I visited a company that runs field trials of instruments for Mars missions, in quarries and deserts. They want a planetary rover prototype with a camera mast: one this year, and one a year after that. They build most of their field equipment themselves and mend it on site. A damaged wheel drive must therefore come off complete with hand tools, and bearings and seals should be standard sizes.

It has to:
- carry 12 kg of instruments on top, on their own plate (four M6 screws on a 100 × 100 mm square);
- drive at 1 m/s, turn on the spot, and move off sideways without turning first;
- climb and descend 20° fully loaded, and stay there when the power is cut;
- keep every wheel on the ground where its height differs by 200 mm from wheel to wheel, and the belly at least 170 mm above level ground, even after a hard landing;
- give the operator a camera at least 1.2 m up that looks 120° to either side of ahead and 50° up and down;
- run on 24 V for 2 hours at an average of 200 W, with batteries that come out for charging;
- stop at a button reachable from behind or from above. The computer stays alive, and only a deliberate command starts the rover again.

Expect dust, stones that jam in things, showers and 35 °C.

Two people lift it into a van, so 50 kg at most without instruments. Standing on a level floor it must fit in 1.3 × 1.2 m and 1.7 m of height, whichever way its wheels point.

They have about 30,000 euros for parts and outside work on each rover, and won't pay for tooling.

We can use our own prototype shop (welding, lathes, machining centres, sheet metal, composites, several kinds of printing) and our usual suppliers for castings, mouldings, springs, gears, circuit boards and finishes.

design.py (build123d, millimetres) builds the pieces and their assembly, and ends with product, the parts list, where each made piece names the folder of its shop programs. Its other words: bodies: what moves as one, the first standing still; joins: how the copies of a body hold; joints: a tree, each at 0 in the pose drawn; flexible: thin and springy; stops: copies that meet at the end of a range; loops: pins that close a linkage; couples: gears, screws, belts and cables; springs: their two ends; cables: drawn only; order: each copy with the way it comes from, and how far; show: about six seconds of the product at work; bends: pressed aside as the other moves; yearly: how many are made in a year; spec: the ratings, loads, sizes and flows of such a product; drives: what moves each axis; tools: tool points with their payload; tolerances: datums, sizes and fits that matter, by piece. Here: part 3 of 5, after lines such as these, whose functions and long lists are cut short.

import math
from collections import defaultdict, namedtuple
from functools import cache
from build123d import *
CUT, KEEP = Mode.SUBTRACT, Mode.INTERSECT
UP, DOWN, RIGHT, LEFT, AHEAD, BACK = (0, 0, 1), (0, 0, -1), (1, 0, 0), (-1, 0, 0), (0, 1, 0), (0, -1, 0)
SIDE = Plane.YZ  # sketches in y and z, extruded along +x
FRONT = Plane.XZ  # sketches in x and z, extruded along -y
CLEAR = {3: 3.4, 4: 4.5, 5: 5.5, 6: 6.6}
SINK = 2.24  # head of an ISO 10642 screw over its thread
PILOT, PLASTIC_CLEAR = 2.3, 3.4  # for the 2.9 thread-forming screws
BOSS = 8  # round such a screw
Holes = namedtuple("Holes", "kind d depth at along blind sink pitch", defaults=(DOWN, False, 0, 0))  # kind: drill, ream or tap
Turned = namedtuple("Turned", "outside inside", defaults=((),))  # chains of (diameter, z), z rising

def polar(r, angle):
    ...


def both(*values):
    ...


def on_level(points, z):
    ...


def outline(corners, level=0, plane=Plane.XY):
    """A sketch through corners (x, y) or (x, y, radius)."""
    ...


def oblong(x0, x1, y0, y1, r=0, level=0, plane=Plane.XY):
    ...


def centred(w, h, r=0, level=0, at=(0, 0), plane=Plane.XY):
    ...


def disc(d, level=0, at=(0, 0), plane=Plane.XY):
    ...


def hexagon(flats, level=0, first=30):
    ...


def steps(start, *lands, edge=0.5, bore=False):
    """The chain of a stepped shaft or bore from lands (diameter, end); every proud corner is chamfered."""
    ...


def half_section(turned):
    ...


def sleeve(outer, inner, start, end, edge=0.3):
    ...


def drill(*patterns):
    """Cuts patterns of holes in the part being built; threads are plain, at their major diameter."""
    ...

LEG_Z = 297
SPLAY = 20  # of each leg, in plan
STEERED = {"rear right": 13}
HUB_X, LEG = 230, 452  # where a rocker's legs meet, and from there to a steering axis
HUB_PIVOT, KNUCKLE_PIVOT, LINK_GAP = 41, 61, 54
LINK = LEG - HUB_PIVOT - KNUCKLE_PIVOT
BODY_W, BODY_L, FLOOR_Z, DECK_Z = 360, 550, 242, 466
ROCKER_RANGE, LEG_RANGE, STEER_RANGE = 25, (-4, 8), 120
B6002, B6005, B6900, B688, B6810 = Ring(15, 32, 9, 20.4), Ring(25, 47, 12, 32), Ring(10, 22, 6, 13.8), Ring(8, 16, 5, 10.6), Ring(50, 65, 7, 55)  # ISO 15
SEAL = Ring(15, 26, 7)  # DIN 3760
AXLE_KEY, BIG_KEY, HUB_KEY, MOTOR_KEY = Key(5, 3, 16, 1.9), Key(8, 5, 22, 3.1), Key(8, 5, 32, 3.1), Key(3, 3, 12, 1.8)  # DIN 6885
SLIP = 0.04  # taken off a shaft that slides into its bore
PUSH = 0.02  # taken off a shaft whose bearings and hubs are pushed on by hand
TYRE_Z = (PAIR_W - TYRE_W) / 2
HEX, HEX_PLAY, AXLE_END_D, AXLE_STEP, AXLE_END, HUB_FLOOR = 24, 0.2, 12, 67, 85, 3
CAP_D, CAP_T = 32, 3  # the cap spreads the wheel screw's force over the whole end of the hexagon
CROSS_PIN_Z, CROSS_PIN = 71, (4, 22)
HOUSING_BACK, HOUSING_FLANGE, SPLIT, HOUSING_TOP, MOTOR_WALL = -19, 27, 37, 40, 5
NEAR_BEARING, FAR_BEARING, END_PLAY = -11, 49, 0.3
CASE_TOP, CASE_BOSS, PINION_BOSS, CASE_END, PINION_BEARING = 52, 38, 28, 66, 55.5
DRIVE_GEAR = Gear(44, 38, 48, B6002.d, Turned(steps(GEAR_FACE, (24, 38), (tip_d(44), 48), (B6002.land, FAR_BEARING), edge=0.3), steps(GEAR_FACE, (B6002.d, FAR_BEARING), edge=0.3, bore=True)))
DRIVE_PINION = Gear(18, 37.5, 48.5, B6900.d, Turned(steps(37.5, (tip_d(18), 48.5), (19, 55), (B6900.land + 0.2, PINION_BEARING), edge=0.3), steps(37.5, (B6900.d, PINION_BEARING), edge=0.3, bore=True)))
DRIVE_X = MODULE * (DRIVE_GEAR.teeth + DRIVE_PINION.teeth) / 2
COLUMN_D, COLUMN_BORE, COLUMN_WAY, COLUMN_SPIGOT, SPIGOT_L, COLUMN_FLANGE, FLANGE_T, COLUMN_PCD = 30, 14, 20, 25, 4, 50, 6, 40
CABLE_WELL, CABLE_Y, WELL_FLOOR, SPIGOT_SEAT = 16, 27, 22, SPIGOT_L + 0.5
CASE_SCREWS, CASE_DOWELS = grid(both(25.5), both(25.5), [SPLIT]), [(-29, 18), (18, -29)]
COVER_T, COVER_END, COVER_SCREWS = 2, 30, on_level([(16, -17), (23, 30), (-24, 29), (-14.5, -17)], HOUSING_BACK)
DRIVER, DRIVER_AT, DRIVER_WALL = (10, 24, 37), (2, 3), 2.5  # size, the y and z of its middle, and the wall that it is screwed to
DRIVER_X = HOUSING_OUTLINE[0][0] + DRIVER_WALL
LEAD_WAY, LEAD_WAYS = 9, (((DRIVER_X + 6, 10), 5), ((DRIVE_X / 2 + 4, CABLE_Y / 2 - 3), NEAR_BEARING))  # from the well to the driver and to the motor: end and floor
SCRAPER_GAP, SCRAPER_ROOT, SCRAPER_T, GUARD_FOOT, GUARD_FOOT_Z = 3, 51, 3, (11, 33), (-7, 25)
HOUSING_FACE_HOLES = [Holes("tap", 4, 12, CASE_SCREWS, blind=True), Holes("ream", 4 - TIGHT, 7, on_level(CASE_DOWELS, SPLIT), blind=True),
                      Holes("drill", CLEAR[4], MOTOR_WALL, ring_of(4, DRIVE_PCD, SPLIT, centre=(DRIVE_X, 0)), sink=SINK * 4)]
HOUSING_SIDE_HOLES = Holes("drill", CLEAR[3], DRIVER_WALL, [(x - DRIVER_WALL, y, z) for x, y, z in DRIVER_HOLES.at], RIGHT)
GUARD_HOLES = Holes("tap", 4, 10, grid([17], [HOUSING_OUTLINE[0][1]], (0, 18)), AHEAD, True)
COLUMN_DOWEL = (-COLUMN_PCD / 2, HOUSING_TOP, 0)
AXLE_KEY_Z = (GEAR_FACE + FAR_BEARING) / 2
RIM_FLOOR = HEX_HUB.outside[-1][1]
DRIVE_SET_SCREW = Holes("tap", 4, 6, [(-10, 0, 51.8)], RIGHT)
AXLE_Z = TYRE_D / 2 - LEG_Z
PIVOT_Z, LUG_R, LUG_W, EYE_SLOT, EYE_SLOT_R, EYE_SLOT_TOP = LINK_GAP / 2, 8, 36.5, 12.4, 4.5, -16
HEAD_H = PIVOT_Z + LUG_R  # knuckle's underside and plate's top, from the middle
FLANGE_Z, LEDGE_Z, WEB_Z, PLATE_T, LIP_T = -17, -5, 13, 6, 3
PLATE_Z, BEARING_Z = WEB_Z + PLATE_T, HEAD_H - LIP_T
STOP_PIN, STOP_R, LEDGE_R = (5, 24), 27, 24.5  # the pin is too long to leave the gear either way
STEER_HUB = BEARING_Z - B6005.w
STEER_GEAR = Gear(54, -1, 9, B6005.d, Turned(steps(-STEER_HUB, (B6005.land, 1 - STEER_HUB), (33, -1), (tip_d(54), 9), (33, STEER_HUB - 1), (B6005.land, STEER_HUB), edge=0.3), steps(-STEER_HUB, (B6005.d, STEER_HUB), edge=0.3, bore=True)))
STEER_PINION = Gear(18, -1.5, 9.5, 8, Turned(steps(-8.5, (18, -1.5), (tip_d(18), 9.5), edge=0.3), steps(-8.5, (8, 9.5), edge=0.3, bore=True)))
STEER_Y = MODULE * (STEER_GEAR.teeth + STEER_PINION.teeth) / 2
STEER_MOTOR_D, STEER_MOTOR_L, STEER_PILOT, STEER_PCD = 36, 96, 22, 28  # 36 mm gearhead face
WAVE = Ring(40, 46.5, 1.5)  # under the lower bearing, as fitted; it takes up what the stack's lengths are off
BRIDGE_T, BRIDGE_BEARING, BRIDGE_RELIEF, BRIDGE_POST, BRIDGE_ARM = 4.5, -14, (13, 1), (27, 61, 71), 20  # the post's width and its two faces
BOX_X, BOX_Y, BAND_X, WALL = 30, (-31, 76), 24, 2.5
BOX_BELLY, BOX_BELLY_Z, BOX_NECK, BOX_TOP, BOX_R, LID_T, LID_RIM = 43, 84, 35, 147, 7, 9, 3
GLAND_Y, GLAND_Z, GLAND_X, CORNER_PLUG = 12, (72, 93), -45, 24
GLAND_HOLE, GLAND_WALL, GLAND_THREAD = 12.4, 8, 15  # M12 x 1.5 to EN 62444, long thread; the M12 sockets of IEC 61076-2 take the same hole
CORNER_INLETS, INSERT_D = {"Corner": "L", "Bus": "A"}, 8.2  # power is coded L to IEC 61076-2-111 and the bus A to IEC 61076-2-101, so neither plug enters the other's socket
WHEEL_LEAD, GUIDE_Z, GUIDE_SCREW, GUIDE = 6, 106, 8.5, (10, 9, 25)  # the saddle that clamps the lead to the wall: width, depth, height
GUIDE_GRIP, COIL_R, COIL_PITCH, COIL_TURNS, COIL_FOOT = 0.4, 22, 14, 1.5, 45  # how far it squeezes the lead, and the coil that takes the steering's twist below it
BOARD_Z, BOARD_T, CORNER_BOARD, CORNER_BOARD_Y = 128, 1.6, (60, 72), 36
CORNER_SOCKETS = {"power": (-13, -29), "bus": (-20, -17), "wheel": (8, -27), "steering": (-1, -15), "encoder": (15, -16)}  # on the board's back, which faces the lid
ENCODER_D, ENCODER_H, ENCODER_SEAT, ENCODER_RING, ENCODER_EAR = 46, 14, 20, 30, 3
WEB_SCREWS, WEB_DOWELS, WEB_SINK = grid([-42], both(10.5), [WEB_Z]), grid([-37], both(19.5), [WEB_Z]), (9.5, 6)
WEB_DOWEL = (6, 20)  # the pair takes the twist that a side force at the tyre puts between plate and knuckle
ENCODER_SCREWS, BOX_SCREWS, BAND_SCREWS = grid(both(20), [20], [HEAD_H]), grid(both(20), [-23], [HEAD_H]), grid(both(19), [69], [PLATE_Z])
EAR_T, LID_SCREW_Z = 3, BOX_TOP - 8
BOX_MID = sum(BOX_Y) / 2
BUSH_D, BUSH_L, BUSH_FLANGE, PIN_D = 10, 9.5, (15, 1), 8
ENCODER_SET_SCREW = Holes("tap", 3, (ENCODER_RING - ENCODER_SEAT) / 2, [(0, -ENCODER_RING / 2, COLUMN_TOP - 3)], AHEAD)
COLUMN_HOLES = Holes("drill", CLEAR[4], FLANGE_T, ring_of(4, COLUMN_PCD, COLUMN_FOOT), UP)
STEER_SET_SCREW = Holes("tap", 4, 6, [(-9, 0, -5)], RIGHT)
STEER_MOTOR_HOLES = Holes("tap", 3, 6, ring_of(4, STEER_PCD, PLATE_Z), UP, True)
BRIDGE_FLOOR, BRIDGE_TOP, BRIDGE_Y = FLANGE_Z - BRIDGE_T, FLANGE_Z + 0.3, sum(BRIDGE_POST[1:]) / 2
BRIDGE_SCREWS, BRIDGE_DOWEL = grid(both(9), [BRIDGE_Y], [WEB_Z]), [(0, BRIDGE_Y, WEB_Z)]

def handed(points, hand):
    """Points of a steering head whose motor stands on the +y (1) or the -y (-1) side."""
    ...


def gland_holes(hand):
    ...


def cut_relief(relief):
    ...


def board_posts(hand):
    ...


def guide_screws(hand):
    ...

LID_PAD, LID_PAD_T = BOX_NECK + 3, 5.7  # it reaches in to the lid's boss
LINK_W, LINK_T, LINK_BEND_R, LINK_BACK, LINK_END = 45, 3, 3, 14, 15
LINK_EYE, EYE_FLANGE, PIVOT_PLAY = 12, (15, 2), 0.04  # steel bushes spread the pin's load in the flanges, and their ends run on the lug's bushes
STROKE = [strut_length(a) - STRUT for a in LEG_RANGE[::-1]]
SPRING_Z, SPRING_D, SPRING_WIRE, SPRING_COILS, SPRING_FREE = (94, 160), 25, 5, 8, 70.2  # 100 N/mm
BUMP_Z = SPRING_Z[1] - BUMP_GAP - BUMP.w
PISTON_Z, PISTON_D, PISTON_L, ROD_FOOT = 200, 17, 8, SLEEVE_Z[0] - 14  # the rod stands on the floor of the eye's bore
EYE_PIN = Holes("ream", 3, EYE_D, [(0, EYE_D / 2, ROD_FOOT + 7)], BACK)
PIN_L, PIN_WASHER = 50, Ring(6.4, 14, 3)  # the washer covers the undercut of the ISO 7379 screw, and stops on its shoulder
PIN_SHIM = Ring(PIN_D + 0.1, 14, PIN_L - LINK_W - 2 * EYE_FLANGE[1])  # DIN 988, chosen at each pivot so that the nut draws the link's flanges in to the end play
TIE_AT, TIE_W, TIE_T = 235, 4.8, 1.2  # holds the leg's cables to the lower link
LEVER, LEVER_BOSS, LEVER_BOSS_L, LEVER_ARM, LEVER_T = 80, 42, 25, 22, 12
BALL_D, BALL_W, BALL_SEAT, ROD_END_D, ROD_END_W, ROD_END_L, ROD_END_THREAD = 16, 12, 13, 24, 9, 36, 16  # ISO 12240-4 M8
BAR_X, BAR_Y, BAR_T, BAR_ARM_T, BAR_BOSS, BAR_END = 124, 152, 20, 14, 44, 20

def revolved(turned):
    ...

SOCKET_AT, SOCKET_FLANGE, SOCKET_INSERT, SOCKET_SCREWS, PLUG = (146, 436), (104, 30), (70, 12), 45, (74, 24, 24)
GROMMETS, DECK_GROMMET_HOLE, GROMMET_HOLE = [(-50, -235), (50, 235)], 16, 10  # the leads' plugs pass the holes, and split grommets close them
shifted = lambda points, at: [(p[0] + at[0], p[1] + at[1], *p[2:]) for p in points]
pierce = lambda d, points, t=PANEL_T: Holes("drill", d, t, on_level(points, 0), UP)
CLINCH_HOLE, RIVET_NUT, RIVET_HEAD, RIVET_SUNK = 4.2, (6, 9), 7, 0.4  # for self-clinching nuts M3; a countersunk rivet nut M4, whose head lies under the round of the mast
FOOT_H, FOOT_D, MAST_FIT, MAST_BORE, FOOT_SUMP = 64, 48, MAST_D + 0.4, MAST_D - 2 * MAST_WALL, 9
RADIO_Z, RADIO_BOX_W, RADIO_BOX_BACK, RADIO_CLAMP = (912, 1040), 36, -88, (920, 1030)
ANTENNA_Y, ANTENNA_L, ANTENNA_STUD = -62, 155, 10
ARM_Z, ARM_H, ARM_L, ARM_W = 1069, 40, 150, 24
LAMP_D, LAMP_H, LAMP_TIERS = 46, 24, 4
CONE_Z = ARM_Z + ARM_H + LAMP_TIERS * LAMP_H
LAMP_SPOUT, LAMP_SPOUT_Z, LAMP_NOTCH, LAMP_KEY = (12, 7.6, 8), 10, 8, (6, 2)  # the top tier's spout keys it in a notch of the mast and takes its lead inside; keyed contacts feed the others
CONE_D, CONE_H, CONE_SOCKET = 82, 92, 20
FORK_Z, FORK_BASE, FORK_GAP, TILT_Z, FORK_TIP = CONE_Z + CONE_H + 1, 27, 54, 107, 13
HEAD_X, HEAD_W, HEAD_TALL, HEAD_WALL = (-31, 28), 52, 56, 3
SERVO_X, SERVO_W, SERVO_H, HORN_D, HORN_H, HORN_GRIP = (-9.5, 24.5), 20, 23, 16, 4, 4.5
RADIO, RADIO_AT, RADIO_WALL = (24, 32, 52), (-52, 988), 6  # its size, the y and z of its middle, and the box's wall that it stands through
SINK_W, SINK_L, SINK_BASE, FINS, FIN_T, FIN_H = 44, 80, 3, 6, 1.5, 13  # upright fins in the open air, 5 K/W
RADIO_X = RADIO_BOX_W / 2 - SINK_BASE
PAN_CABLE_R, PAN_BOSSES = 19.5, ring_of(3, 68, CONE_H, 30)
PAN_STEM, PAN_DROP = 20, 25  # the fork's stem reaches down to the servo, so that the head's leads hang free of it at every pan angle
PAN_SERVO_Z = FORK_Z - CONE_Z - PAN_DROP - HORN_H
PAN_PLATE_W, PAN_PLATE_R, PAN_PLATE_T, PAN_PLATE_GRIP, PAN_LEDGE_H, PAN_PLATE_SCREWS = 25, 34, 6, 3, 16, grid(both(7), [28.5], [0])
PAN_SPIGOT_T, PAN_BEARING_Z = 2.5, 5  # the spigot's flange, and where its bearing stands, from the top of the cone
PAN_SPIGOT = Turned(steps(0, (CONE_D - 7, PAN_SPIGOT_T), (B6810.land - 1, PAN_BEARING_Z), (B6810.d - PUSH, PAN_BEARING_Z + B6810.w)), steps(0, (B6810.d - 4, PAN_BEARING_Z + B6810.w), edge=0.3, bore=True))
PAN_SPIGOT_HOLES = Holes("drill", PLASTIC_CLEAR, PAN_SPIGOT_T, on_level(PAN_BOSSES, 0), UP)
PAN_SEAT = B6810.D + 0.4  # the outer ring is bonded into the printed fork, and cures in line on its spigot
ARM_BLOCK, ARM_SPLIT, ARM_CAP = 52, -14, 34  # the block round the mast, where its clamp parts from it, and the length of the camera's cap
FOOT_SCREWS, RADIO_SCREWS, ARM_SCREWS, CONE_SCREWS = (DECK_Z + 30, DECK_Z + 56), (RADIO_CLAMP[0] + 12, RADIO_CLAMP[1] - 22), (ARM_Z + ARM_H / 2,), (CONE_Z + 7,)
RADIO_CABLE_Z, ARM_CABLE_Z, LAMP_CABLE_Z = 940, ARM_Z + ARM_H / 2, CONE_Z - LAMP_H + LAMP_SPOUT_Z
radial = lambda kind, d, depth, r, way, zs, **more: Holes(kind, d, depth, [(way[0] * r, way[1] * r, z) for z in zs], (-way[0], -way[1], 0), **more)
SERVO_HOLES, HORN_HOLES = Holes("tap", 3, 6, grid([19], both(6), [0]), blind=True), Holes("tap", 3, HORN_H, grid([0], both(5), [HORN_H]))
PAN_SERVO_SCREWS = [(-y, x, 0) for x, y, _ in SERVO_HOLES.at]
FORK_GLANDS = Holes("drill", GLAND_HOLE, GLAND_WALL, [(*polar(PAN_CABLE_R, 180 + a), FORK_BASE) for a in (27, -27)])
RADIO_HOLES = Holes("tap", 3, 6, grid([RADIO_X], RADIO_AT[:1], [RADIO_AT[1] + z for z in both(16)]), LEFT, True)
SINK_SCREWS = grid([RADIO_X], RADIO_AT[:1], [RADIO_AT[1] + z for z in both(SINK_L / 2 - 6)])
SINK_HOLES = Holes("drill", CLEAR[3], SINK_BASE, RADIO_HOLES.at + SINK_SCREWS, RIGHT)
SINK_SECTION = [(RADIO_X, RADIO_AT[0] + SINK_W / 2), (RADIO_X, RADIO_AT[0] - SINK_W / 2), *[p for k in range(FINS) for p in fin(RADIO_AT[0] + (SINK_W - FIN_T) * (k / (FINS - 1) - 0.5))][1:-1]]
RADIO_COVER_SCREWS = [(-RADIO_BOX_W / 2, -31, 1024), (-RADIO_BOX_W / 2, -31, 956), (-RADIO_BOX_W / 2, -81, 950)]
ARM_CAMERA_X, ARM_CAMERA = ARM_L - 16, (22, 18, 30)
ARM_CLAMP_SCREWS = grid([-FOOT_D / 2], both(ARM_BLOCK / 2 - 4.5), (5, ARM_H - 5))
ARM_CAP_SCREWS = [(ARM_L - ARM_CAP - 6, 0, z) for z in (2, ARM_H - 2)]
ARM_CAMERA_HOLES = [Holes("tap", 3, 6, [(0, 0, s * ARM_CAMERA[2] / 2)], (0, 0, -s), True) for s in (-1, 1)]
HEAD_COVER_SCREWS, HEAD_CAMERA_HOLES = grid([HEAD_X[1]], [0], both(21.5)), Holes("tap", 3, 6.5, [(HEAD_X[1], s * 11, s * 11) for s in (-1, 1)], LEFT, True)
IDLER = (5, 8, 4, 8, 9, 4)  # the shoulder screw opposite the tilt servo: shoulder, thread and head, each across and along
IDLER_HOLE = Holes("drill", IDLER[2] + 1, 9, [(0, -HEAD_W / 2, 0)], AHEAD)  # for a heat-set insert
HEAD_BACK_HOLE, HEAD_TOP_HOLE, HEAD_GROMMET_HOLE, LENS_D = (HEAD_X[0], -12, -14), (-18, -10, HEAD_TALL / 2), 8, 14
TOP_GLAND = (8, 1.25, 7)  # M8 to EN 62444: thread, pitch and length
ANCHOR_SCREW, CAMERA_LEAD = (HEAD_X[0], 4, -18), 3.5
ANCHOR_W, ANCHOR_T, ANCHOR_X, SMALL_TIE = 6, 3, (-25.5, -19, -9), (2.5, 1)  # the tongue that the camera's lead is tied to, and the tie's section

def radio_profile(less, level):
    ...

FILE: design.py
@cache
def make_radio_box():
    near, far = WALL - RADIO_BOX_W / 2, RADIO_BOX_W / 2 - RADIO_WALL
    with BuildPart() as box:
        extrude(disc(FOOT_D, RADIO_CLAMP[0]), RADIO_CLAMP[1] - RADIO_CLAMP[0])
        extrude(oblong(near, RADIO_BOX_W / 2, -28, -10, level=RADIO_CLAMP[0] + 4), RADIO_CLAMP[1] - RADIO_CLAMP[0] - 4)
        extrude(radio_profile(0, near), RADIO_BOX_W - WALL)
        extrude(radio_profile(WALL, near), far - near, mode=CUT)
        extrude([disc(BOSS + 2, near, p[1:], SIDE) for p in RADIO_COVER_SCREWS], far - near)
        extrude([disc(BOSS, far - 5, p[1:], SIDE) for p in SINK_SCREWS], 5)
        extrude(centred(RADIO[1] + 0.6, RADIO[2] + 0.6, 0, far, RADIO_AT, SIDE), RADIO_WALL, mode=CUT)
        extrude(centred(SINK_W + 0.6, SINK_L + 0.6, 0, RADIO_X, RADIO_AT, SIDE), SINK_BASE, mode=CUT)
        extrude(disc(MAST_FIT, RADIO_Z[0]), RADIO_Z[1] - RADIO_Z[0], mode=CUT)
        drill(radial("drill", CLEAR[4], 5, FOOT_D / 2, LEFT, RADIO_SCREWS), radial("drill", GROMMET_HOLE + 5, 14, 30, BACK, [RADIO_CABLE_Z]), Holes("drill", CLEAR[6], WALL, [(0, ANTENNA_Y, RADIO_Z[1])]),
              Holes("drill", PILOT, 9, [(near, y, z) for _, y, z in RADIO_COVER_SCREWS], RIGHT, True), Holes("drill", PILOT, RADIO_X - far + 5, SINK_SCREWS, LEFT))
    return box.part


@cache
def make_radio_cover():
    with BuildPart() as cover:
        extrude(radio_profile(0, -RADIO_BOX_W / 2), WALL)
        chamfer(cover.faces().sort_by(Axis.X)[0].edges(), 1)
        drill(Holes("drill", PLASTIC_CLEAR, WALL, RADIO_COVER_SCREWS, RIGHT))
    return cover.part


@cache
def make_radio():
    (deep, w, h), (y, z) = RADIO, RADIO_AT
    with BuildPart() as radio:
        extrude(centred(deep, w, 2, z - h / 2, (RADIO_X - deep / 2, y)), h)
        drill(RADIO_HOLES)
    return radio.part


@cache
def make_radio_heat_sink():
    with BuildPart() as sink:
        extrude(outline(SINK_SECTION, RADIO_AT[1] - SINK_L / 2), SINK_L)
        drill(SINK_HOLES)
    return sink.part


@cache
def make_antenna():
    return revolved(Turned([(6, -ANTENNA_STUD), (6, 0), (13, 0), (13, 30), (11, 34), (8, ANTENNA_L, 3)]))


def arm_body():
    """Block, arm and cap as one, before they are parted."""
    h = ARM_CAMERA[2] + 0.4
    extrude(centred(FOOT_D, ARM_BLOCK, 3), ARM_H)
    extrude(outline([(0, 2), (ARM_L, 2, 8), (ARM_L, ARM_H - 2, 8), (0, ARM_H - 2)], -ARM_W / 2, FRONT), ARM_W)
    extrude(oblong(FOOT_D / 2 + 3, ARM_L - 3, (ARM_H - h) / 2, (ARM_H + h) / 2, 2, -ARM_W / 2, FRONT), ARM_W - 3, mode=CUT)
    extrude(disc(MAST_FIT), ARM_H, mode=CUT)


def arm_between(start, end):
    extrude(oblong(start, end, -ARM_BLOCK, ARM_BLOCK), ARM_H, mode=KEEP)


@cache
def make_camera_arm():
    with BuildPart() as arm:
        arm_body()
        arm_between(ARM_SPLIT, ARM_L - ARM_CAP)
        drill(radial("drill", CLEAR[4], 7, ARM_BLOCK / 2, AHEAD, [ARM_H / 2]), Holes("drill", 8.5, (ARM_BLOCK - FOOT_D) / 2 - 0.5, [(0, ARM_BLOCK / 2, ARM_H / 2)], BACK),
              radial("drill", GROMMET_HOLE + 5, 14, 30, RIGHT, [ARM_H / 2]), Holes("drill", PILOT, 8, [(ARM_SPLIT, y, z) for _, y, z in ARM_CLAMP_SCREWS], RIGHT, True),
              *(Holes("drill", PLASTIC_CLEAR, 4, [p], (0, 0, s)) for p, s in zip(ARM_CAP_SCREWS, (1, -1))))
    return arm.part


@cache
def make_arm_clamp():
    with BuildPart() as clamp:
        arm_body()
        arm_between(-ARM_BLOCK, ARM_SPLIT)
        drill(Holes("drill", PLASTIC_CLEAR, ARM_SPLIT + FOOT_D / 2, ARM_CLAMP_SCREWS, RIGHT))
    return clamp.part


@cache
def make_arm_cap():
    """It holds the camera, and its tongue goes into the arm."""
    start, tongue = ARM_L - ARM_CAP, ARM_CAMERA[2]
    with BuildPart() as cap:
        arm_body()
        arm_between(start, ARM_L + 1)
        extrude(oblong(start, start + 4, -ARM_W / 2, ARM_W / 2, level=2), ARM_H - 4)
        extrude(oblong(start - 12, start, 3.3 - ARM_W / 2, ARM_W / 2 - 3.3, level=(ARM_H - tongue) / 2), tongue)
        drill(Holes("drill", LENS_D + 1, 3, [(ARM_CAMERA_X, -ARM_W / 2, ARM_H / 2)], AHEAD), Holes("drill", CLEAR[3], ARM_H, [(ARM_CAMERA_X, 0, ARM_H)]),
              Holes("drill", GROMMET_HOLE - 1, 16, [(start - 12, 0, ARM_H / 2)], RIGHT), Holes("drill", PILOT, ARM_H, [ARM_CAP_SCREWS[0]], UP))
    return cap.part


@cache
def make_arm_camera():
    with BuildPart() as camera:
        Box(*ARM_CAMERA)
        extrude(disc(LENS_D, plane=FRONT), ARM_CAMERA[1] / 2 + 9)
        drill(*ARM_CAMERA_HOLES)
    return camera.part


@cache
def make_lamp_tier(feeds=False):
    (w, h), (reach, wide, high), wall = LAMP_KEY, LAMP_SPOUT, (LAMP_D + MAST_FIT) / 4
    with BuildPart() as tier:
        revolve(half_section(Turned(steps(0, (LAMP_D, LAMP_H), edge=1))), Axis.Z)
        if not feeds:
            extrude(oblong(-wall + 0.2, 0, -w / 2, w / 2, level=LAMP_H), h)
        extrude(oblong(-wall, 0, -w / 2 - 0.1, w / 2 + 0.1), h + 0.2, mode=CUT)
        extrude(disc(MAST_FIT), LAMP_H + h, mode=CUT)
        if feeds:
            extrude(oblong(reach, wall, -wide / 2, wide / 2, level=LAMP_SPOUT_Z), high)
    return tier.part


@cache
def make_pan_cone():
    knee = CONE_H - 16
    with BuildPart() as room:
        revolve(half_section(Turned([(MAST_FIT, 0), (MAST_FIT, CONE_SOCKET), (MAST_BORE, CONE_SOCKET), (MAST_BORE, CONE_SOCKET + 3), (46, CONE_SOCKET + 3), (CONE_D - 6, knee, 27), (CONE_D - 6, CONE_H)])), Axis.Z)
        extrude(oblong(-PAN_PLATE_W / 2, PAN_PLATE_W / 2, SERVO_X[1] + 0.3, CONE_D, 3, PAN_SERVO_Z - PAN_LEDGE_H), PAN_LEDGE_H, mode=CUT)
        extrude([disc(BOSS + 1, knee - 2, p) for p in PAN_BOSSES], CONE_H - knee + 2, mode=CUT)
    with BuildPart() as cone:
        revolve(half_section(Turned([(FOOT_D, 0), (FOOT_D, 14), (CONE_D, knee, 30), (CONE_D, CONE_H)])), Axis.Z)
        add(room.part, mode=CUT)
        drill(radial("drill", CLEAR[4], 5, FOOT_D / 2, BACK, [z - CONE_Z for z in CONE_SCREWS]), Holes("drill", PILOT, 14.5, PAN_BOSSES, blind=True),
              Holes("drill", PILOT, 11.5, on_level(PAN_PLATE_SCREWS, PAN_SERVO_Z), blind=True))
    return cone.part


@cache
def make_pan_plate():
    """It hangs the servo from the cone's ledge; it is no wider than it must be, and round where a lead may touch it."""
    with BuildPart() as plate:
        extrude(oblong(-PAN_PLATE_W / 2, PAN_PLATE_W / 2, PAN_STEM / 2 + 2, CONE_D, 5), PAN_PLATE_T)
        fillet(plate.edges().group_by(Axis.Z)[-1], 1.5)
        extrude(disc(2 * PAN_PLATE_R), PAN_PLATE_T, mode=KEEP)
        extrude([disc(6.2, PAN_PLATE_GRIP, p) for p in PAN_SERVO_SCREWS], PAN_PLATE_T, mode=CUT)
        drill(pierce(CLEAR[3], PAN_SERVO_SCREWS + PAN_PLATE_SCREWS, PAN_PLATE_T))
    return plate.part


@cache
def make_pan_spigot():
    """It lies on the cone's bosses, carries the fork's bearing, and laps under the fork's skirt."""
    with BuildPart() as spigot:
        revolve(half_section(PAN_SPIGOT), Axis.Z)
        drill(PAN_SPIGOT_HOLES)
    return spigot.part


@cache
def make_fork():
    r, top, seat = CONE_D / 2, TILT_Z + FORK_TIP, CONE_Z + CONE_H + PAN_BEARING_Z - FORK_Z
    with BuildPart() as fork:
        revolve(half_section(Turned([(CONE_D, 0), (CONE_D, FORK_BASE), (CONE_D - 8, top)])), Axis.Z)
        extrude(outline([(-r, 0), (r, 0), (r, FORK_BASE - 6), (r - 13, FORK_BASE + 14, 20), (FORK_TIP - 2, top, FORK_TIP - 1), (2 - FORK_TIP, top, FORK_TIP - 1), (13 - r, FORK_BASE + 14, 20), (-r, FORK_BASE - 6)], plane=FRONT), r, both=True, mode=KEEP)
        extrude(oblong(-FORK_GAP / 2, FORK_GAP / 2, FORK_BASE, 2 * top, 6, plane=SIDE), r, both=True, mode=CUT)
        revolve(outline([(PAN_STEM / 2, -1), (r - 3, -1), (r - 3, seat + 0.5), (PAN_SEAT / 2 + 0.5, seat + 0.5), (PAN_SEAT / 2, seat + 1), (PAN_SEAT / 2, seat + B6810.w), (B6810.D / 2 - 2, seat + B6810.w),
                         (B6810.D / 2 - 2, FORK_BASE - GLAND_WALL, 1), (PAN_STEM / 2, FORK_BASE - GLAND_WALL)], plane=FRONT), Axis.Z, mode=CUT)
        extrude(disc(PAN_STEM, -PAN_DROP), PAN_DROP)
        for x, y, _ in HORN_HOLES.at:
            extrude(disc(6.2, HORN_GRIP - PAN_DROP, (x, y)), FORK_BASE + PAN_DROP, mode=CUT)
            extrude(disc(6.2, -r, (0, TILT_Z + y), FRONT), r - FORK_GAP / 2 - HORN_GRIP, mode=CUT)
            drill(Holes("drill", CLEAR[3], HORN_GRIP, [(0, y, -PAN_DROP)], UP), Holes("drill", CLEAR[3], HORN_GRIP, [(0, FORK_GAP / 2, TILT_Z + y)], AHEAD))
        extrude(disc(IDLER[4] + 0.8, HEAD_W / 2 + IDLER[1] - 0.4, (0, TILT_Z), FRONT), r, mode=CUT)
        drill(FORK_GLANDS, Holes("drill", IDLER[0] + 0.3, IDLER[1], [(0, -FORK_GAP / 2, TILT_Z)], BACK))
    return fork.part


@cache
def make_head():
    back, front = HEAD_X
    inner = HEAD_W / 2 - HEAD_WALL
    with BuildPart() as head:
        extrude(centred(HEAD_W, HEAD_TALL, 0, back, plane=SIDE), front - back)
        fillet(head.edges().filter_by(lambda e: e.center().X < front - 1), 3)
        extrude(centred(2 * inner, HEAD_TALL - 2 * HEAD_WALL, 1, back + HEAD_WALL, plane=SIDE), front - back, mode=CUT)
        extrude([disc(BOSS, front - 12, p[1:], SIDE) for p in HEAD_COVER_SCREWS], 12)
        extrude(disc(11, inner - 6, plane=FRONT), 6)
        drill(IDLER_HOLE, Holes("drill", HORN_D + 1, HEAD_WALL, [(0, HEAD_W / 2, 0)], BACK),
              Holes("drill", CLEAR[3], HEAD_WALL, [(-x, HEAD_W / 2, y) for x, y, _ in SERVO_HOLES.at], BACK, sink=SINK * 3), Holes("drill", PILOT, 9, HEAD_COVER_SCREWS, LEFT, True),
              Holes("drill", HEAD_GROMMET_HOLE, HEAD_WALL, [HEAD_BACK_HOLE], RIGHT), Holes("drill", TOP_GLAND[0] + 0.4, HEAD_WALL, [HEAD_TOP_HOLE]), Holes("drill", PLASTIC_CLEAR, HEAD_WALL, [ANCHOR_SCREW], RIGHT))
    return head.part


@cache
def make_lead_anchor():
    """It stands on the head's floor against the back wall; the camera's lead is tied to its tongue, so that no pull reaches the plug."""
    (_, y, z), (start, root, tip), back, floor = HEAD_BACK_HOLE, ANCHOR_X, HEAD_X[0] + HEAD_WALL, HEAD_WALL - HEAD_TALL / 2
    top, post = z - CAMERA_LEAD / 2, ANCHOR_SCREW[1]
    with BuildPart() as anchor:
        extrude(oblong(back, root, post - BOSS / 2, post + BOSS / 2, level=floor), ANCHOR_SCREW[2] + BOSS / 2 - floor)
        extrude(oblong(start, root, y - ANCHOR_W / 2, post, level=floor), top - floor)
        extrude(oblong(root, tip, y - ANCHOR_W / 2, y + ANCHOR_W / 2, level=top - ANCHOR_T), ANCHOR_T)
        extrude(oblong(tip - 2, tip, y - ANCHOR_W / 2, y + ANCHOR_W / 2, level=top - ANCHOR_T - 1.5), 1.5)
        drill(Holes("drill", PILOT, root - back, [(back, *ANCHOR_SCREW[1:])], RIGHT))
    return anchor.part


@cache
def make_small_cable_tie():
    """Round the anchor's tongue and the lead on it."""
    (w, t), half, top = SMALL_TIE, ANCHOR_W / 2, -CAMERA_LEAD / 2
    loop = outline([(-half, top - ANCHOR_T), (half, top - ANCHOR_T), (half, -top, half - 0.5), (-half, -top, half - 0.5)], -w / 2, SIDE)
    with BuildPart() as tie:
        extrude(Face(loop.outer_wire().offset_2d(t)).cut(loop), w, dir=RIGHT)
        extrude(centred(w + 2, 3.5, 0.5, top - ANCHOR_T, (0, -half - 2.25)), 4)
    return tie.part

@cache
def make_head_cover():
    with BuildPart() as cover:
        extrude(centred(HEAD_W, HEAD_TALL, 3, HEAD_X[1], plane=SIDE), HEAD_WALL)
        chamfer(cover.faces().sort_by(Axis.X)[-1].edges(), 1)
        drill(Holes("drill", PLASTIC_CLEAR, HEAD_WALL, HEAD_COVER_SCREWS + HEAD_CAMERA_HOLES.at, RIGHT), Holes("drill", LENS_D + 1, HEAD_WALL, [(HEAD_X[1], 0, 0)], RIGHT))
    return cover.part


@cache
def make_head_camera():
    with BuildPart() as camera:
        extrude(centred(30, 30, 2, HEAD_X[1] - 14, plane=SIDE), 14)
        extrude(disc(LENS_D, HEAD_X[1], plane=SIDE), 9)
        drill(HEAD_CAMERA_HOLES)
    return camera.part


@cache
def make_servo():
    with BuildPart() as servo:
        extrude(oblong(*SERVO_X, -SERVO_W / 2, SERVO_W / 2, 2, -SERVO_H), SERVO_H)
        extrude(disc(6.05, -8), 8, mode=CUT)
        drill(SERVO_HOLES)
    return servo.part


@cache
def make_servo_horn():
    with BuildPart() as horn:
        revolve(half_section(Turned(steps(-7.9, (6, 0.2), (HORN_D, HORN_H), edge=0.3))), Axis.Z)
        drill(HORN_HOLES)
    return horn.part


# ---------------------------------------------------------------- standard parts
SOCKET_KEY = {3: 2.5, 4: 3, 5: 4, 6: 5, 8: 6}


@cache
def make_screw(kind, d, length):
    tip = [(0.77 * d, -length), (d, 0.12 * d - length)]
    head = {"cap": [(d, 0), (cap := {3: 5.5, 4: 7, 5: 8.5, 6: 10, 8: 13}.get(d), 0), (cap, d, 0.1 * d)], "button": [(d, 0), (1.9 * d, 0), (1.9 * d, 0.09 * d), (1.45 * d, 0.4 * d, d), (0.8 * d, 0.55 * d)],
            "sunk": [(d, -0.62 * d), (SINK * d, 0)], "set": [(d, 0)], "tapping": [(d, 0), (5.5, 0), (5.5, 1.3), (3.6, 2.4)]}[kind]
    with BuildPart() as screw:
        revolve(half_section(Turned(([(0.6, -length), (d, 2.3 - length)] if kind == "tapping" else tip) + head)), Axis.Z)
        if kind == "tapping":
            extrude([centred(2.8, 0.7, level=1.2), centred(0.7, 2.8, level=1.2)], 2, mode=CUT)
        else:
            extrude(hexagon(SOCKET_KEY[d] * (1 if kind == "cap" else 0.7 if kind == "set" else 0.82), head[-1][1] - 0.4 * d), d, mode=CUT)
    return screw.part


@cache
def make_shoulder_screw(d, length, thread_d, thread_l, head_d, head_h, undercut=0):
    with BuildPart() as screw:
        revolve(half_section(Turned(steps(-length - thread_l, (thread_d, -length), (d - 0.02, 0), (head_d, head_h), edge=0.3))), Axis.Z)
        if undercut:
            cut_relief((d - 0.6, -undercut, 0))
        extrude(hexagon(d / 2, head_h / 2), head_h, mode=CUT)
    return screw.part


@cache
def make_nut(d, flats, h, collar=0):
    with BuildPart() as nut:
        revolve(half_section(Turned([(flats, 0), (1.16 * flats, 0.06 * flats), (1.16 * flats, h - 0.06 * flats), (flats, h)] + [(0.94 * flats, h), (0.8 * flats, h + collar)] * bool(collar), [(d, 0), (d, h + collar)])), Axis.Z)
        extrude(hexagon(flats), h + collar, mode=KEEP)
    return nut.part


@cache
def make_ring_nut(size):
    with BuildPart() as nut:
        revolve(half_section(Turned([(size.land, 0), (size.D, 1.5), (size.D, size.w)], [(size.d, 0), (size.d, size.w)])), Axis.Z)
        extrude([Rot(0, 0, 90 * k) * centred(4, 4, at=(size.D / 2, 0)) for k in range(4)], size.w, mode=CUT)
    return nut.part


@cache
def make_ring(outer, inner, h, edge=0.3):
    return revolved(sleeve(outer, inner, 0, h, edge))


@cache
def make_pin(d, length):
    return revolved(Turned(steps(0, (d, length), edge=d / 10)))


@cache
def make_key(key):
    with BuildPart() as part:
        extrude(centred(key.w, key.length, key.w / 2, plane=SIDE), key.h)
    return part.part


@cache
def make_bush():
    return revolved(Turned(steps(-BUSH_L + BUSH_FLANGE[1], (BUSH_D + 0.04, 0), BUSH_FLANGE, edge=0.3), steps(-BUSH_L + BUSH_FLANGE[1], (PIN_D + 0.02, BUSH_FLANGE[1]), edge=0, bore=True)))


@cache
def make_clinch_nut():
    return revolved(Turned([(CLINCH_HOLE, -0.9), (CLINCH_HOLE, 0), (6.3, 0), (6.3, 1.5)], [(3, -0.9), (3, 1.5)]))


@cache
def make_rivet_nut():
    d, length = RIVET_NUT  # drawn without the bulge that setting raises behind the wall
    return revolved(Turned([(d - 0.6, -length), (d, 0.3 - length), (d, (d - RIVET_HEAD) / 2), (RIVET_HEAD, 0)], [(4, -length), (4, -3), (4.6, -3), (4.6, 0)]))


@cache
def make_gland():
    with BuildPart() as gland:
        revolve(half_section(Turned([(12, -GLAND_THREAD), (12, 5.5), (16.7, 5.5), (16.7, 17), (12, 22)])), Axis.Z)
        extrude(hexagon(15), 3.5)
        extrude(disc(7, -GLAND_THREAD), 40, mode=CUT)
    return gland.part


@cache
def make_top_gland():
    d, _, length = TOP_GLAND
    with BuildPart() as gland:
        revolve(half_section(Turned([(d, -length), (d, 4), (10.5, 4), (10.5, 12), (6, 15), (5, 22)])), Axis.Z)
        extrude(hexagon(11), 3)
        extrude(disc(3.2, -length), 40, mode=CUT)
    return gland.part


def coding_key(coding, more):
    """The rib in an M12 socket's shell, or with more the groove in its plug; the contacts are left out"""
    r = INSERT_D / 2 + 0.5
    if coding == "A":
        return oblong(2.8 - more, r, -0.7 - more, 0.7 + more, level=4)
    return outline([(r, -1.5 - more), (r, 1.5 + more), (3 - more, 1.5 + more), (3 - more, more - 0.5), (1.5 - more, more - 0.5), (1.5 - more, -1.5 - more)], 4)


@cache
def make_corner_socket(coding):
    with BuildPart() as socket:
        revolve(half_section(Turned([(12, -GLAND_THREAD), (12, 12)])), Axis.Z)
        extrude(hexagon(15), 3.5)
        extrude(disc(INSERT_D, 4), 8, mode=CUT)
        extrude(coding_key(coding, 0), 7)
    return socket.part


@cache
def make_corner_plug(coding):
    with BuildPart() as plug:
        revolve(half_section(Turned([(15.5, 3.5), (16, 4), (16, 13), (14, 14), (14, CORNER_PLUG - 5), (9, CORNER_PLUG)], [(12, 3.5), (12, 12), (INSERT_D - 0.2, 12), (INSERT_D - 0.2, 4.5), (0, 4.5), (0, CORNER_PLUG)])), Axis.Z)
        extrude(coding_key(coding, 0.1), 7.5, mode=CUT)
    return plug.part


@cache
def make_blanking_plug(hole, head, length):
    return revolved(Turned([(hole - 1, -length), (hole + 0.1, 1 - length), (hole + 0.1, 0), (head, 0), (head, 1.5, 1)], [(hole - 4, -length), (hole - 4, 0), (0, 0), (0, 1.5)]))


@cache
def make_grommet(hole, wall, bore):
    return revolved(Turned(steps(-wall - 1.5, (hole + 2, -wall), (hole, 0), (hole + 4, 2), edge=0.4), [(bore, -wall - 1.5), (bore, 2)]))


# ---------------------------------------------------------------- where each copy stands, what it moves with, and the order of assembly
PLACES, BODIES, JOINS = defaultdict(list), defaultdict(list, body=[]), []
JOINTS, LOOPS, COUPLES, STOPS_MET, SPRINGS, BENDS, DRIVES, CABLES = ([] for _ in range(8))
HERE = Location()
LOCKED = ", thread lock"
spot = lambda point=(0, 0, 0), z=UP, x=None: Plane(point, x_dir=x, z_dir=z).location
against = lambda way: tuple(-v for v in way)
listed = lambda v: [round(c, 4) + 0.0 for c in v]


class Bench:
    """A run of assembly steps, given in the coordinates of one frame; copies go to its body unless another is named."""

    def __init__(self, frame, body, steps=None):
        self.frame, self.body, self.steps = frame, body, [] if steps is None else steps

    def within(self, frame, body=None):
        return Bench(frame, body or self.body, self.steps)

    def aside(self, body=None):
        return Bench(self.frame, body or self.body)

    def point(self, p):
        return listed((self.frame * Pos(p)).position)

    def way(self, v):
        return listed((self.frame * Pos(v)).position - self.frame.position)

    def place(self, piece, where, body=None):
        PLACES[piece].append(self.frame * where)
        BODIES[body or self.body].append(name := f"{piece}-{len(PLACES[piece])}")
        return name

    def step(self, names, way, travel, **how):
        self.steps.append({"put": names, **({"from": self.way(way), "travel": travel} if way else {}), **how})
        return names[0] if len(names) == 1 else names

    def put(self, piece, where=HERE, way=None, travel=0, body=None, join=None, **how):
        names = [self.place(piece, w, body) for w in (where if isinstance(where, list) else [where])]
        JOINS.extend([name, *join] for name in names if join)
        return self.step(names, way, travel, **how)

    def unit(self, fixed, moving, body, where=HERE, way=None, travel=0, turned=None, on=None, **how):
        return self.step([self.place(fixed, where, on), self.place(moving, turned or where, body)], way, travel, **how)

    def bearing(self, size, z, way, travel, seat, on, body, join="press"):
        outer, inner = self.unit(f"Bearing {size} outer ring", f"Bearing {size} inner ring", body, Pos(0, 0, z), way, travel, on=on)
        JOINS.extend([[outer, seat, join]] if seat else [])
        return outer, inner

    def screws(self, piece, points, along, grip=0, body=None):
        """Screws whose heads bear grip before the points; every machine screw is locked."""
        places = [spot(Vector(p) - Vector(along) * grip, against(along)) for p in points]
        return self.put(piece + LOCKED * ("Plastics" not in piece), places, against(along), float(piece.rpartition("x")[2]) + 6, body)

    def fit(self, name, group, way, travel):
        self.steps.append({"group": name, "steps": group.steps})
        self.step(["@" + name], way, travel)

    def joint(self, name, on, at, axis, span=None, kind="hinge", moves=None, **more):
        JOINTS.append({"name": name, "type": kind, "on": on, "moves": moves or name, "at": self.point(at), "axis": self.way(axis), **({"range": list(span)} if span else {}), **more})

    def loop(self, a, b, at, axis, **more):
        LOOPS.append({"between": [a, b], "at": self.point(at), "axis": self.way(axis), **more})

    def via(self, *points, body=None):
        return [(body or self.body, Vector(self.point(p))) for p in points]


def cable(d, *runs, finish="black rubber", loop=0):
    """A cable through corner points; each corner is rounded to a little over three diameters, or as far toward loop as its legs allow."""
    way = [p for run in runs for p in run]
    heads = [(b[1] - a[1]).normalized() for a, b in zip(way, way[1:])]
    through = [(*way[0], heads[0])]
    for (_, last), (body, p), (_, following), before, after in zip(way, way[1:], way[2:], heads, heads[1:]):
        turn = math.tan(math.radians(before.get_angle(after)) / 2)
        reach = max(3.2 * d * turn, min(loop * turn, 0.45 * (p - last).length, 0.45 * (following - p).length))
        through += [(body, p - before * reach, before), (body, p + after * reach, after)] if reach > 0.5 else [(body, p, after)]
    CABLES.append({"d": d, "finish": finish, "through": [[body, listed(p), listed(v)] for body, p, v in [*through, (*way[-1], heads[-1])]]})


def service_coil(bench, clamp_r):
    """A lead's way from the column's bore to its saddle: it opens into a coil in the first half, and leans out to the wall in the last third."""
    def at(t):
        opened, leant = min(2 * t, 1), max(3 * t - 2, 0)
        r = COIL_R * math.sin(opened * math.pi / 2) + (clamp_r - COIL_R) * leant ** 2 * (3 - 2 * leant)
        drop = COIL_PITCH * COIL_TURNS * (1 - t) + (GUIDE_Z - COIL_PITCH * COIL_TURNS - COIL_FOOT) * (1 - opened) ** 2
        return Vector(*polar(r, 360 * COIL_TURNS * (t - 1) - 90), GUIDE_Z - drop)

    return [[bench.body, bench.point(at(k / 18)), bench.way((at(k / 18 + 0.001) - at(k / 18)).normalized())] for k in range(19)]


def press(*pairs):
    # Where an inner ring is tight, the axle's js5 seat is drawn at the nominal size
    JOINS.extend([a, b, "press"] for a, b in pairs)


def bushes(bench, lug, x, zs):
    for s in (-1, 1):
        bench.put("Flanged bush", [spot((x, s * LUG_W / 2, z), (0, s, 0)) for z in zs], (0, s, 0), 14, join=(lug, "press"))


def clinch_nuts(bench, sheet, points):
    """Under a sheet that lies on z = 0."""
    bench.put("Clinch nut M3", [spot((x, y, 0), DOWN) for x, y, _ in points], DOWN, 6, join=(sheet, "press"))


def wheel_unit(tag, frame):
    """Hub housing with motor, driver, gears and axle."""
    bench, fork, wheel, rotor = Bench(frame, f"{tag} steering"), f"{tag} steering", f"{tag} wheel", f"{tag} wheel motor"
    housing, beside = bench.put("Hub housing"), Pos(DRIVE_X, 0, 0)
    near = bench.bearing(6002, NEAR_BEARING, UP, 55, housing, fork, wheel)
    meshed = beside * Rot(0, 0, 180 + 180 / DRIVE_PINION.teeth)
    motor = bench.unit("Wheel motor", "Wheel motor shaft", rotor, beside, DOWN, 85, meshed)
    bench.screws("Countersunk screw M4x12", HOUSING_FACE_HOLES[2].at, DOWN)
    pinion = bench.put("Drive pinion", meshed, UP, 30, rotor)
    bench.within(frame * meshed, rotor).put("Set screw M4x5" + LOCKED, Pos(PUSH / 2, 0, 0) * spot(DRIVE_SET_SCREW.at[0], LEFT), LEFT, 10)
    shaft = bench.aside(wheel)
    axle = shaft.put("Axle")
    shaft.put("Axle key", Pos(B6002.d / 2 - AXLE_KEY.seat, 0, AXLE_KEY_Z), RIGHT, 10)
    gear = shaft.put("Drive gear", HERE, UP, 65)
    far = shaft.bearing(6002, FAR_BEARING, UP, 45, None, fork, wheel)  # pressed on by its inner ring
    bench.fit(f"{tag} axle", shaft, UP, 150)  # a tube through the seal's seat backs the near inner ring
    outboard = bench.within(frame * beside).bearing(6900, PINION_BEARING, UP, 15, None, fork, rotor)
    JOINS.append([outboard[1], motor[1], "glue"])  # pushed on by hand with retaining compound, so that no force enters the gearhead
    bench.put("Dowel 4x12", [Pos(*p, SPLIT - 7) for p in CASE_DOWELS], UP, 12, join=(housing, "press"))
    case = bench.put("Gear case", HERE, UP, 55)  # it slides over both outer rings; this joint, the housing's cover and the column's flange get flange sealant, which is not drawn
    bench.screws("Cap screw M4x25", on_level(CASE_SCREWS, CASE_TOP), DOWN)
    bench.put("Lip seal", Pos(0, 0, CASE_END - SEAL.w), UP, 35, join=(case, "press"))
    bench.put("Lip seal", Pos(0, 0, HOUSING_BACK), DOWN, 80, join=(housing, "press"))
    bench.put("Wheel driver", HERE, DOWN, 45)
    bench.screws("Button screw M3x8", HOUSING_SIDE_HOLES.at, RIGHT)
    bench.put("Housing cover", Pos(0, 0, HOUSING_BACK - COVER_T), DOWN, 70)
    bench.screws("Button screw M3x8", COVER_SCREWS, UP, COVER_T)
    bench.put("Dowel 4x12", spot(Vector(COLUMN_DOWEL) - Vector(0, 7), AHEAD), AHEAD, 12, join=(housing, "press"))
    bench.put("Stone guard", HERE, RIGHT, 60)
    bench.screws("Button screw M4x12", GUARD_HOLES.at, AHEAD, SCRAPER_T)
    press((near[1], axle), (far[1], axle))
    bench.joint(wheel, fork, (0, 0, 0), DOWN)
    bench.joint(rotor, fork, (DRIVE_X, 0, 0), DOWN)
    COUPLES.append({"follows": rotor, "drive": wheel, "ratio": -DRIVE_GEAR.teeth / DRIVE_PINION.teeth, "between": [pinion, gear]})
    DRIVES.append({"joint": wheel, "by": motor, "rated": 10, "peak": 20, "speed": 522, "brake": True})  # 0.14 N m through 88:1; the brake holds 12 N m
    return bench, axle


def corner_module(tag, frame, hand):
    """A wheel unit with its column, steering head and both wheels."""
    head, fork, rotor, ab = f"{tag} knuckle", f"{tag} steering", f"{tag} steering motor", "A" if hand > 0 else "B"
    steer, ratio = STEERED.get(tag, 0), STEER_GEAR.teeth / STEER_PINION.teeth
    unit, axle = wheel_unit(tag, frame * Rot(0, 0, steer) * Pos(0, 0, AXLE_Z) * Rot(90, 0, 0))
    bench, swivel, facing = unit.within(frame, head), unit.within(frame * Rot(0, 0, steer)), Rot(0, 0, 90 - 90 * hand)
    column = swivel.put("Column", HERE, UP, 20)
    swivel.screws("Cap screw M4x16", COLUMN_HOLES.at, DOWN, FLANGE_T)
    swivel.put("V ring", Pos(0, 0, -HEAD_H), UP, 100, join=(column, "press"))  # it is stretched on by hand
    lower = bench.aside()
    knuckle = lower.put("Knuckle")
    lower.put("Wave spring", Pos(0, 0, -BEARING_Z - WAVE.w), UP, 50)
    lower.bearing(6005, -BEARING_Z, UP, 50, None, head, fork)
    lower.put("Dowel 6x20", [Pos(x, y, z - WEB_DOWEL[1] / 2) for x, y, z in WEB_DOWELS], UP, 15, join=(knuckle, "press"))
    bushes(lower, knuckle, -KNUCKLE_PIVOT, [-PIVOT_Z])
    bench.fit(f"{tag} knuckle group", lower, UP, 95)
    swivel.put("Flat key", Pos(B6005.d / 2 - BIG_KEY.seat, 0, 0), RIGHT, 35)
    wheel = swivel.aside()
    gear = wheel.put("Steering gear")
    pin = wheel.put("Dowel 5x24", Pos(STOP_R, 0, STEER_GEAR.end - STOP_PIN[1]), DOWN, 15, join=(gear, "press"))
    bench.fit(f"{tag} steering gear", wheel, UP, 75)
    upper = bench.aside()
    plate = upper.put(f"Steering plate {ab}")
    upper.bearing(6005, STEER_HUB, DOWN, 25, plate, head, fork)
    meshed = Pos(0, hand * STEER_Y, 0) * Rot(0, 0, 90 * hand * (1 + ratio) - steer * ratio + 180 + 180 / STEER_PINION.teeth)
    motor = upper.unit("Steering motor", "Steering motor shaft", rotor, Pos(0, hand * STEER_Y, 0), UP, 50, meshed)
    upper.screws("Cap screw M3x10", shifted(STEER_MOTOR_HOLES.at, (0, hand * STEER_Y)), UP, PLATE_T)
    pinion = upper.put("Steering pinion", meshed, DOWN, 30, rotor)
    upper.within(frame * meshed, rotor).put("Set screw M4x5" + LOCKED, Pos(PUSH / 2, 0, 0) * spot(STEER_SET_SCREW.at[0], LEFT), LEFT, 10)
    bushes(upper, plate, -KNUCKLE_PIVOT, [PIVOT_Z])
    upper.put(f"Gear band {ab}", HERE, DOWN, 35)
    under = Bench(frame * facing, head)
    bridge = under.put("Pinion bridge")
    under.put("Dowel 4x12", Pos(0, BRIDGE_Y, WEB_Z - 7), UP, 12, join=(bridge, "press"))
    under.within(under.frame * Pos(0, STEER_Y, 0)).bearing(688, BRIDGE_BEARING, UP, 35, bridge, head, rotor)
    upper.fit(f"{tag} pinion bridge", under, DOWN, 40)  # its bearing slides on the motor's shaft by hand
    upper.screws("Cap screw M4x40", handed(on_level(BRIDGE_SCREWS, BRIDGE_FLOOR), hand), UP)
    bench.fit(f"{tag} steering plate", upper, UP, 85)  # its bearing slides on the column by hand, and it comes off the same way
    bench.screws("Cap screw M5x25", on_level(WEB_SCREWS, HEAD_H - WEB_SINK[1]), DOWN)
    bench.put("Ring nut KM5", Pos(0, 0, BEARING_Z), UP, 30, fork)
    bench.unit("Steering encoder", "Steering encoder ring", fork, facing, UP, 25)
    bench.put("Set screw M3x5" + LOCKED, facing * spot((0, (SLIP - ENCODER_RING) / 2, ENCODER_SET_SCREW.at[0][2]), BACK), (0, -hand, 0), 10, fork)
    bench.screws("Cap screw M3x8", handed(ENCODER_SCREWS, hand), DOWN, ENCODER_EAR)
    cover = bench.aside()
    cover.put(f"Steering housing {ab}")
    for name, p in zip(CORNER_INLETS, gland_holes(hand).at):
        cover.unit(f"{name} socket", f"{name} plug", head, spot(p, LEFT, AHEAD), LEFT, 20)
    cover.put("Gland nut M12", [spot((x + GLAND_WALL, y, z), RIGHT, UP) for x, y, z in gland_holes(hand).at], RIGHT, 12)
    bench.fit(f"{tag} steering housing", cover, UP, 110)
    bench.screws("Cap screw M3x8", handed(BOX_SCREWS, hand), DOWN, EAR_T)
    bench.screws("Plastics screw 2.9x16", handed(BAND_SCREWS, hand), DOWN, EAR_T)
    bench.put("Cable guide", facing * Pos(0, 0, GUIDE_Z), UP, 60)
    bench.screws("Plastics screw 2.9x9.5", guide_screws(hand), (0, hand, 0))
    bench.put("Corner board", facing * Pos(0, CORNER_BOARD_Y, BOARD_Z + BOARD_T) * Rot(180, 0, 0), UP, 35)  # its sockets face up, and are plugged from above; its tall capacitor hangs beside the motor
    bench.screws("Plastics screw 2.9x9.5", board_posts(hand), DOWN, BOARD_T)
    bench.put("Steering lid", Pos(0, hand * BOX_MID, BOX_TOP), UP, 20)
    for s in (-1, 1):
        bench.screws("Plastics screw 2.9x16", [(s * LID_PAD, hand * BOX_MID, LID_SCREW_Z)], (-s, 0, 0))
    for number, turn in enumerate((0, 180), 1):
        end = unit.within(unit.frame * Rot(turn, 0, 0), f"{tag} wheel")
        end.put("Hex hub", HERE, UP, 25)
        end.put("Dowel 4x22", spot((0, -CROSS_PIN[1] / 2, CROSS_PIN_Z), AHEAD), BACK, 30, join=(axle, "press"))
        wheel = end.aside()
        rim = wheel.put("Rim")
        wheel.put("Tyre", Pos(0, 0, TYRE_Z), UP, 75, join=(rim, "glue"))
        end.fit(f"{tag} wheel {number}", wheel, UP, 70)
        end.put("Wheel cap", Pos(0, 0, RIM_FLOOR + HUB_FLOOR), UP, 15)
        end.screws("Countersunk screw M5x12", [(0, 0, RIM_FLOOR + HUB_FLOOR + CAP_T)], DOWN)
    bench.joint(fork, head, (0, 0, 0), UP, span := [a - steer for a in both(STEER_RANGE)])
    bench.joint(rotor, head, (0, hand * STEER_Y, 0), UP)
    COUPLES.append({"follows": rotor, "drive": fork, "ratio": -ratio, "between": [pinion, gear]})
    STOPS_MET.extend({"joint": fork, "at": a, "between": [pin, knuckle]} for a in span)
    DRIVES.append({"joint": fork, "by": motor, "rated": 10, "peak": 20, "speed": 180})  # the peak is what the bridge's 4.6 A give through 153:1
    inside, clamp, driver = bench.within(frame * facing), BOX_Y[0] + WALL + (WHEEL_LEAD - GUIDE_GRIP) / 2, DRIVER_X + DRIVER[0]
    into = lambda name, z: [(CORNER_SOCKETS[name][0], CORNER_BOARD_Y - CORNER_SOCKETS[name][1], h) for h in (z, BOARD_Z + BOARD_T)]
    past_board = lambda side, y, z: [(side * 33, y, 112), (side * 33, y, BOARD_Z), (side * 27, y - 1, z)]
    toward = lambda end, x, z: (x, CABLE_Y + (end[1] - CABLE_Y) * x / end[0], z)
    cable(WHEEL_LEAD, unit.via(toward(LEAD_WAYS[0][0], driver, 0), (0, CABLE_Y, 0), (0, -AXLE_Z, 0)))
    CABLES[-1]["through"] += service_coil(inside, -clamp)
    cable(4, inside.via((0, clamp, GUIDE_Z), (26, clamp, GUIDE_Z), (24, -20, 151), *into("wheel", 151)))
    cable(4, unit.via(toward(LEAD_WAYS[0][0], driver, -10), toward(LEAD_WAYS[0][0], -12, -15), (0, CABLE_Y, -15), toward(LEAD_WAYS[1][0], DRIVE_X - 17.3, -15)))
    cable(2, inside.via((hand * (STEER_MOTOR_D - 1) / 2, STEER_Y, 102), (hand * 33, STEER_Y, 102), *past_board(hand, STEER_Y, 139)[1:], *into("steering", 139)))
    cable(3, inside.via((-14, -14, HEAD_H + ENCODER_H), (-14, -14, 56), (-31, -19, 80), (-31, -19, 112), (-25, -15, 143), *into("encoder", 143)))
    for name, z, d, y in zip(("power", "bus"), GLAND_Z, (3, 2.5), (47, 36)):
        tail = GLAND_X + GLAND_THREAD
        cable(d, bench.via((tail, hand * GLAND_Y, z), *((tail + 3.3 * d, hand * at, z) for at in (GLAND_Y, GLAND_Y + 7 * d))), inside.via(*past_board(-hand, y, 147), *into(name, 147)))
    return bench, [bench.via((GLAND_X - CORNER_PLUG, hand * GLAND_Y, z)) for z in GLAND_Z]


def leg_frame(side, end):
    return Pos(side * HUB_X, 0, LEG_Z) * Rot(0, 0, end * (90 - side * SPLAY))


def leg(main, side, end):
    """A parallelogram of two links with a diagonal spring strut, and the corner module at its end."""
    tag, rocker, hand = ("front " if end > 0 else "rear ") + SIDES[side], f"{SIDES[side]} rocker", side * end
    upper, lower, head, rod, tube = (f"{tag} {part}" for part in ("upper link", "leg", "knuckle", "strut", "damper"))
    bench, outer = main.within(leg_frame(side, end), rocker), LEG - KNUCKLE_PIVOT

    def pivot(x, z, body):
        for piece, side_of, off, travel in (("Pivot shim", -hand, 0, 10), ("Shoulder screw 8x50", -hand, PIN_SHIM.w, 68), ("Pivot washer", hand, 0, 14), ("Lock nut M6", hand, PIN_WASHER.w, 11)):
            bench.put(piece, spot((x, side_of * (LINK_W / 2 + EYE_FLANGE[1] + off), z), (0, side_of, 0)), (0, side_of, 0), travel, body)

    bench.joint(lower, rocker, (HUB_PIVOT, 0, -PIVOT_Z), BACK, LEG_RANGE)
    bench.joint(upper, rocker, (HUB_PIVOT, 0, PIVOT_Z), BACK, LEG_RANGE)
    bench.joint(head, lower, (outer, 0, -PIVOT_Z), BACK)
    bench.joint(rod, upper, (HUB_PIVOT, 0, PIVOT_Z), BACK)
    strut = Bench(bench.frame * spot((HUB_PIVOT, 0, PIVOT_Z), (LINK, 0, -LINK_GAP), (-LINK_GAP, 0, -LINK)), rod)
    strut.joint(tube, rod, (0, 0, PISTON_Z), UP, STROKE, "slide")
    damper = strut.unit("Damper", "Damper rod", rod, on=tube)
    BENDS.append([strut.put("Bump stop", Pos(0, 0, BUMP_Z), DOWN, 120, join=(damper[1], "press")), damper[0]])
    spring = strut.put("Leg spring", Pos(0, 0, SPRING_Z[0]), DOWN, 120)
    strut.put("Spring seat", HERE, DOWN, 110)
    strut.put("Spring sleeve", HERE, DOWN, 130)
    eye = strut.put("Damper eye", HERE, DOWN, 20)
    strut.put("Dowel 3x16", spot(EYE_PIN.at[0], BACK), AHEAD, 20, join=(eye, "press"))
    SPRINGS.append({"copy": spring, "from": [rod, strut.point((0, 0, SPRING_Z[0]))], "to": [tube, strut.point((0, 0, SPRING_Z[1]))]})
    STOPS_MET.extend({"joint": link, "at": a, "between": damper} for link in (lower, upper) for a in LEG_RANGE)
    bench.loop(upper, head, (outer, 0, PIVOT_Z), BACK)
    bench.loop(tube, lower, (outer, 0, -PIVOT_Z), BACK)
    bench.fit(f"{tag} spring strut", strut, RIGHT, 40)
    for z, body in ((PIVOT_Z, upper), (-PIVOT_Z, lower)):
        channel = Bench(bench.frame * Pos(HUB_PIVOT, 0, z) * Rot(0 if z > 0 else 180, 0, 0), body)
        link = channel.put("Link")
        for s in (-1, 1):
            channel.put("Eye bush", [spot((x, s * LINK_W / 2, 0), (0, s, 0)) for x in (0, LINK)], (0, s, 0), 8, join=(link, "press"))
        bench.fit(f"{body} with bushes", channel, (0, 0, z / PIVOT_Z), 50)
        pivot(HUB_PIVOT, z, body)
    module, inlets = corner_module(tag, bench.frame * Pos(LEG, 0, 0), hand)
    bench.fit(f"{tag} corner module", module, RIGHT, 60)
    pivot(outer, PIVOT_Z, upper)
    pivot(outer, -PIVOT_Z, lower)
    bench.put("Cable tie", Pos(TIE_AT, 0, -PIVOT_Z) * Rot(0, 0, 90 - 90 * hand), body=lower, join=(link, "tie"), in_place="tied")
    for k, (d, inlet) in enumerate(zip((5.5, 4.5), inlets)):
        x, z, beside = side * (BODY_W / 2 + 10 + 9 * k), SOCKET_AT[1] - 2 + 5 * end, lambda s: (s, hand * (LINK_W / 2 + 5 + 7 * k), -PIVOT_Z + 4)
        hanging = main.via((x, SOCKET_AT[0] + PLUG[0] / 2, z), (x, 262 + 8 * end, z), (x, 150 + 8 * end, 335), body="body")
        over_pivot = main.via((x, -20, 335), body=rocker) + bench.via((50, hand * (LINK_W / 2 + 28 - 7 * k), 18 + 14 * k))
        past_hub = bench.via((115, hand * (LINK_W / 2 + 14 + 7 * k), 14 * k - 7)) if end > 0 else over_pivot
        cable(d, hanging, past_hub, bench.via(beside(190), beside(296 - 16 * k), body=lower),
              bench.via((LEG - 125 - 16 * k, hand * (LINK_W / 2 + 7 + 7 * k), GLAND_Z[k]), (LEG - 90, hand * GLAND_Y, GLAND_Z[k]), body=head), inlet, finish="dark grey rubber", loop=60)


def link_rod(side):
    """From a rocker's lever to the differential bar."""
    name, reach = f"{SIDES[side]} rod", ROD_END_L - ROD_END_THREAD
    rod = Bench(Pos(side * BAR_X, 0, LEG_Z + LEVER), name)
    rod.put("Link rod", spot((0, reach, 0), BACK))
    for y, way, bolt, body in ((0, 1, RIGHT, f"{SIDES[side]} rocker"), (BAR_Y, -1, UP, "differential")):
        rod.put("Thin nut M8", spot((0, y + way * ROD_END_L, 0), (0, way, 0)), (0, -way, 0), 25)
        rod.unit("Rod end", "Rod end ball", body, spot((0, y, 0), bolt, (0, way, 0)), (0, -way, 0), 20)
    rod.joint(name, f"{SIDES[side]} rocker", (0, 0, 0), AHEAD, kind="ball")  # it turns only as far as the rocker takes it
    rod.loop(name, "differential", (0, BAR_Y, 0), UP, type="ball")
    return rod
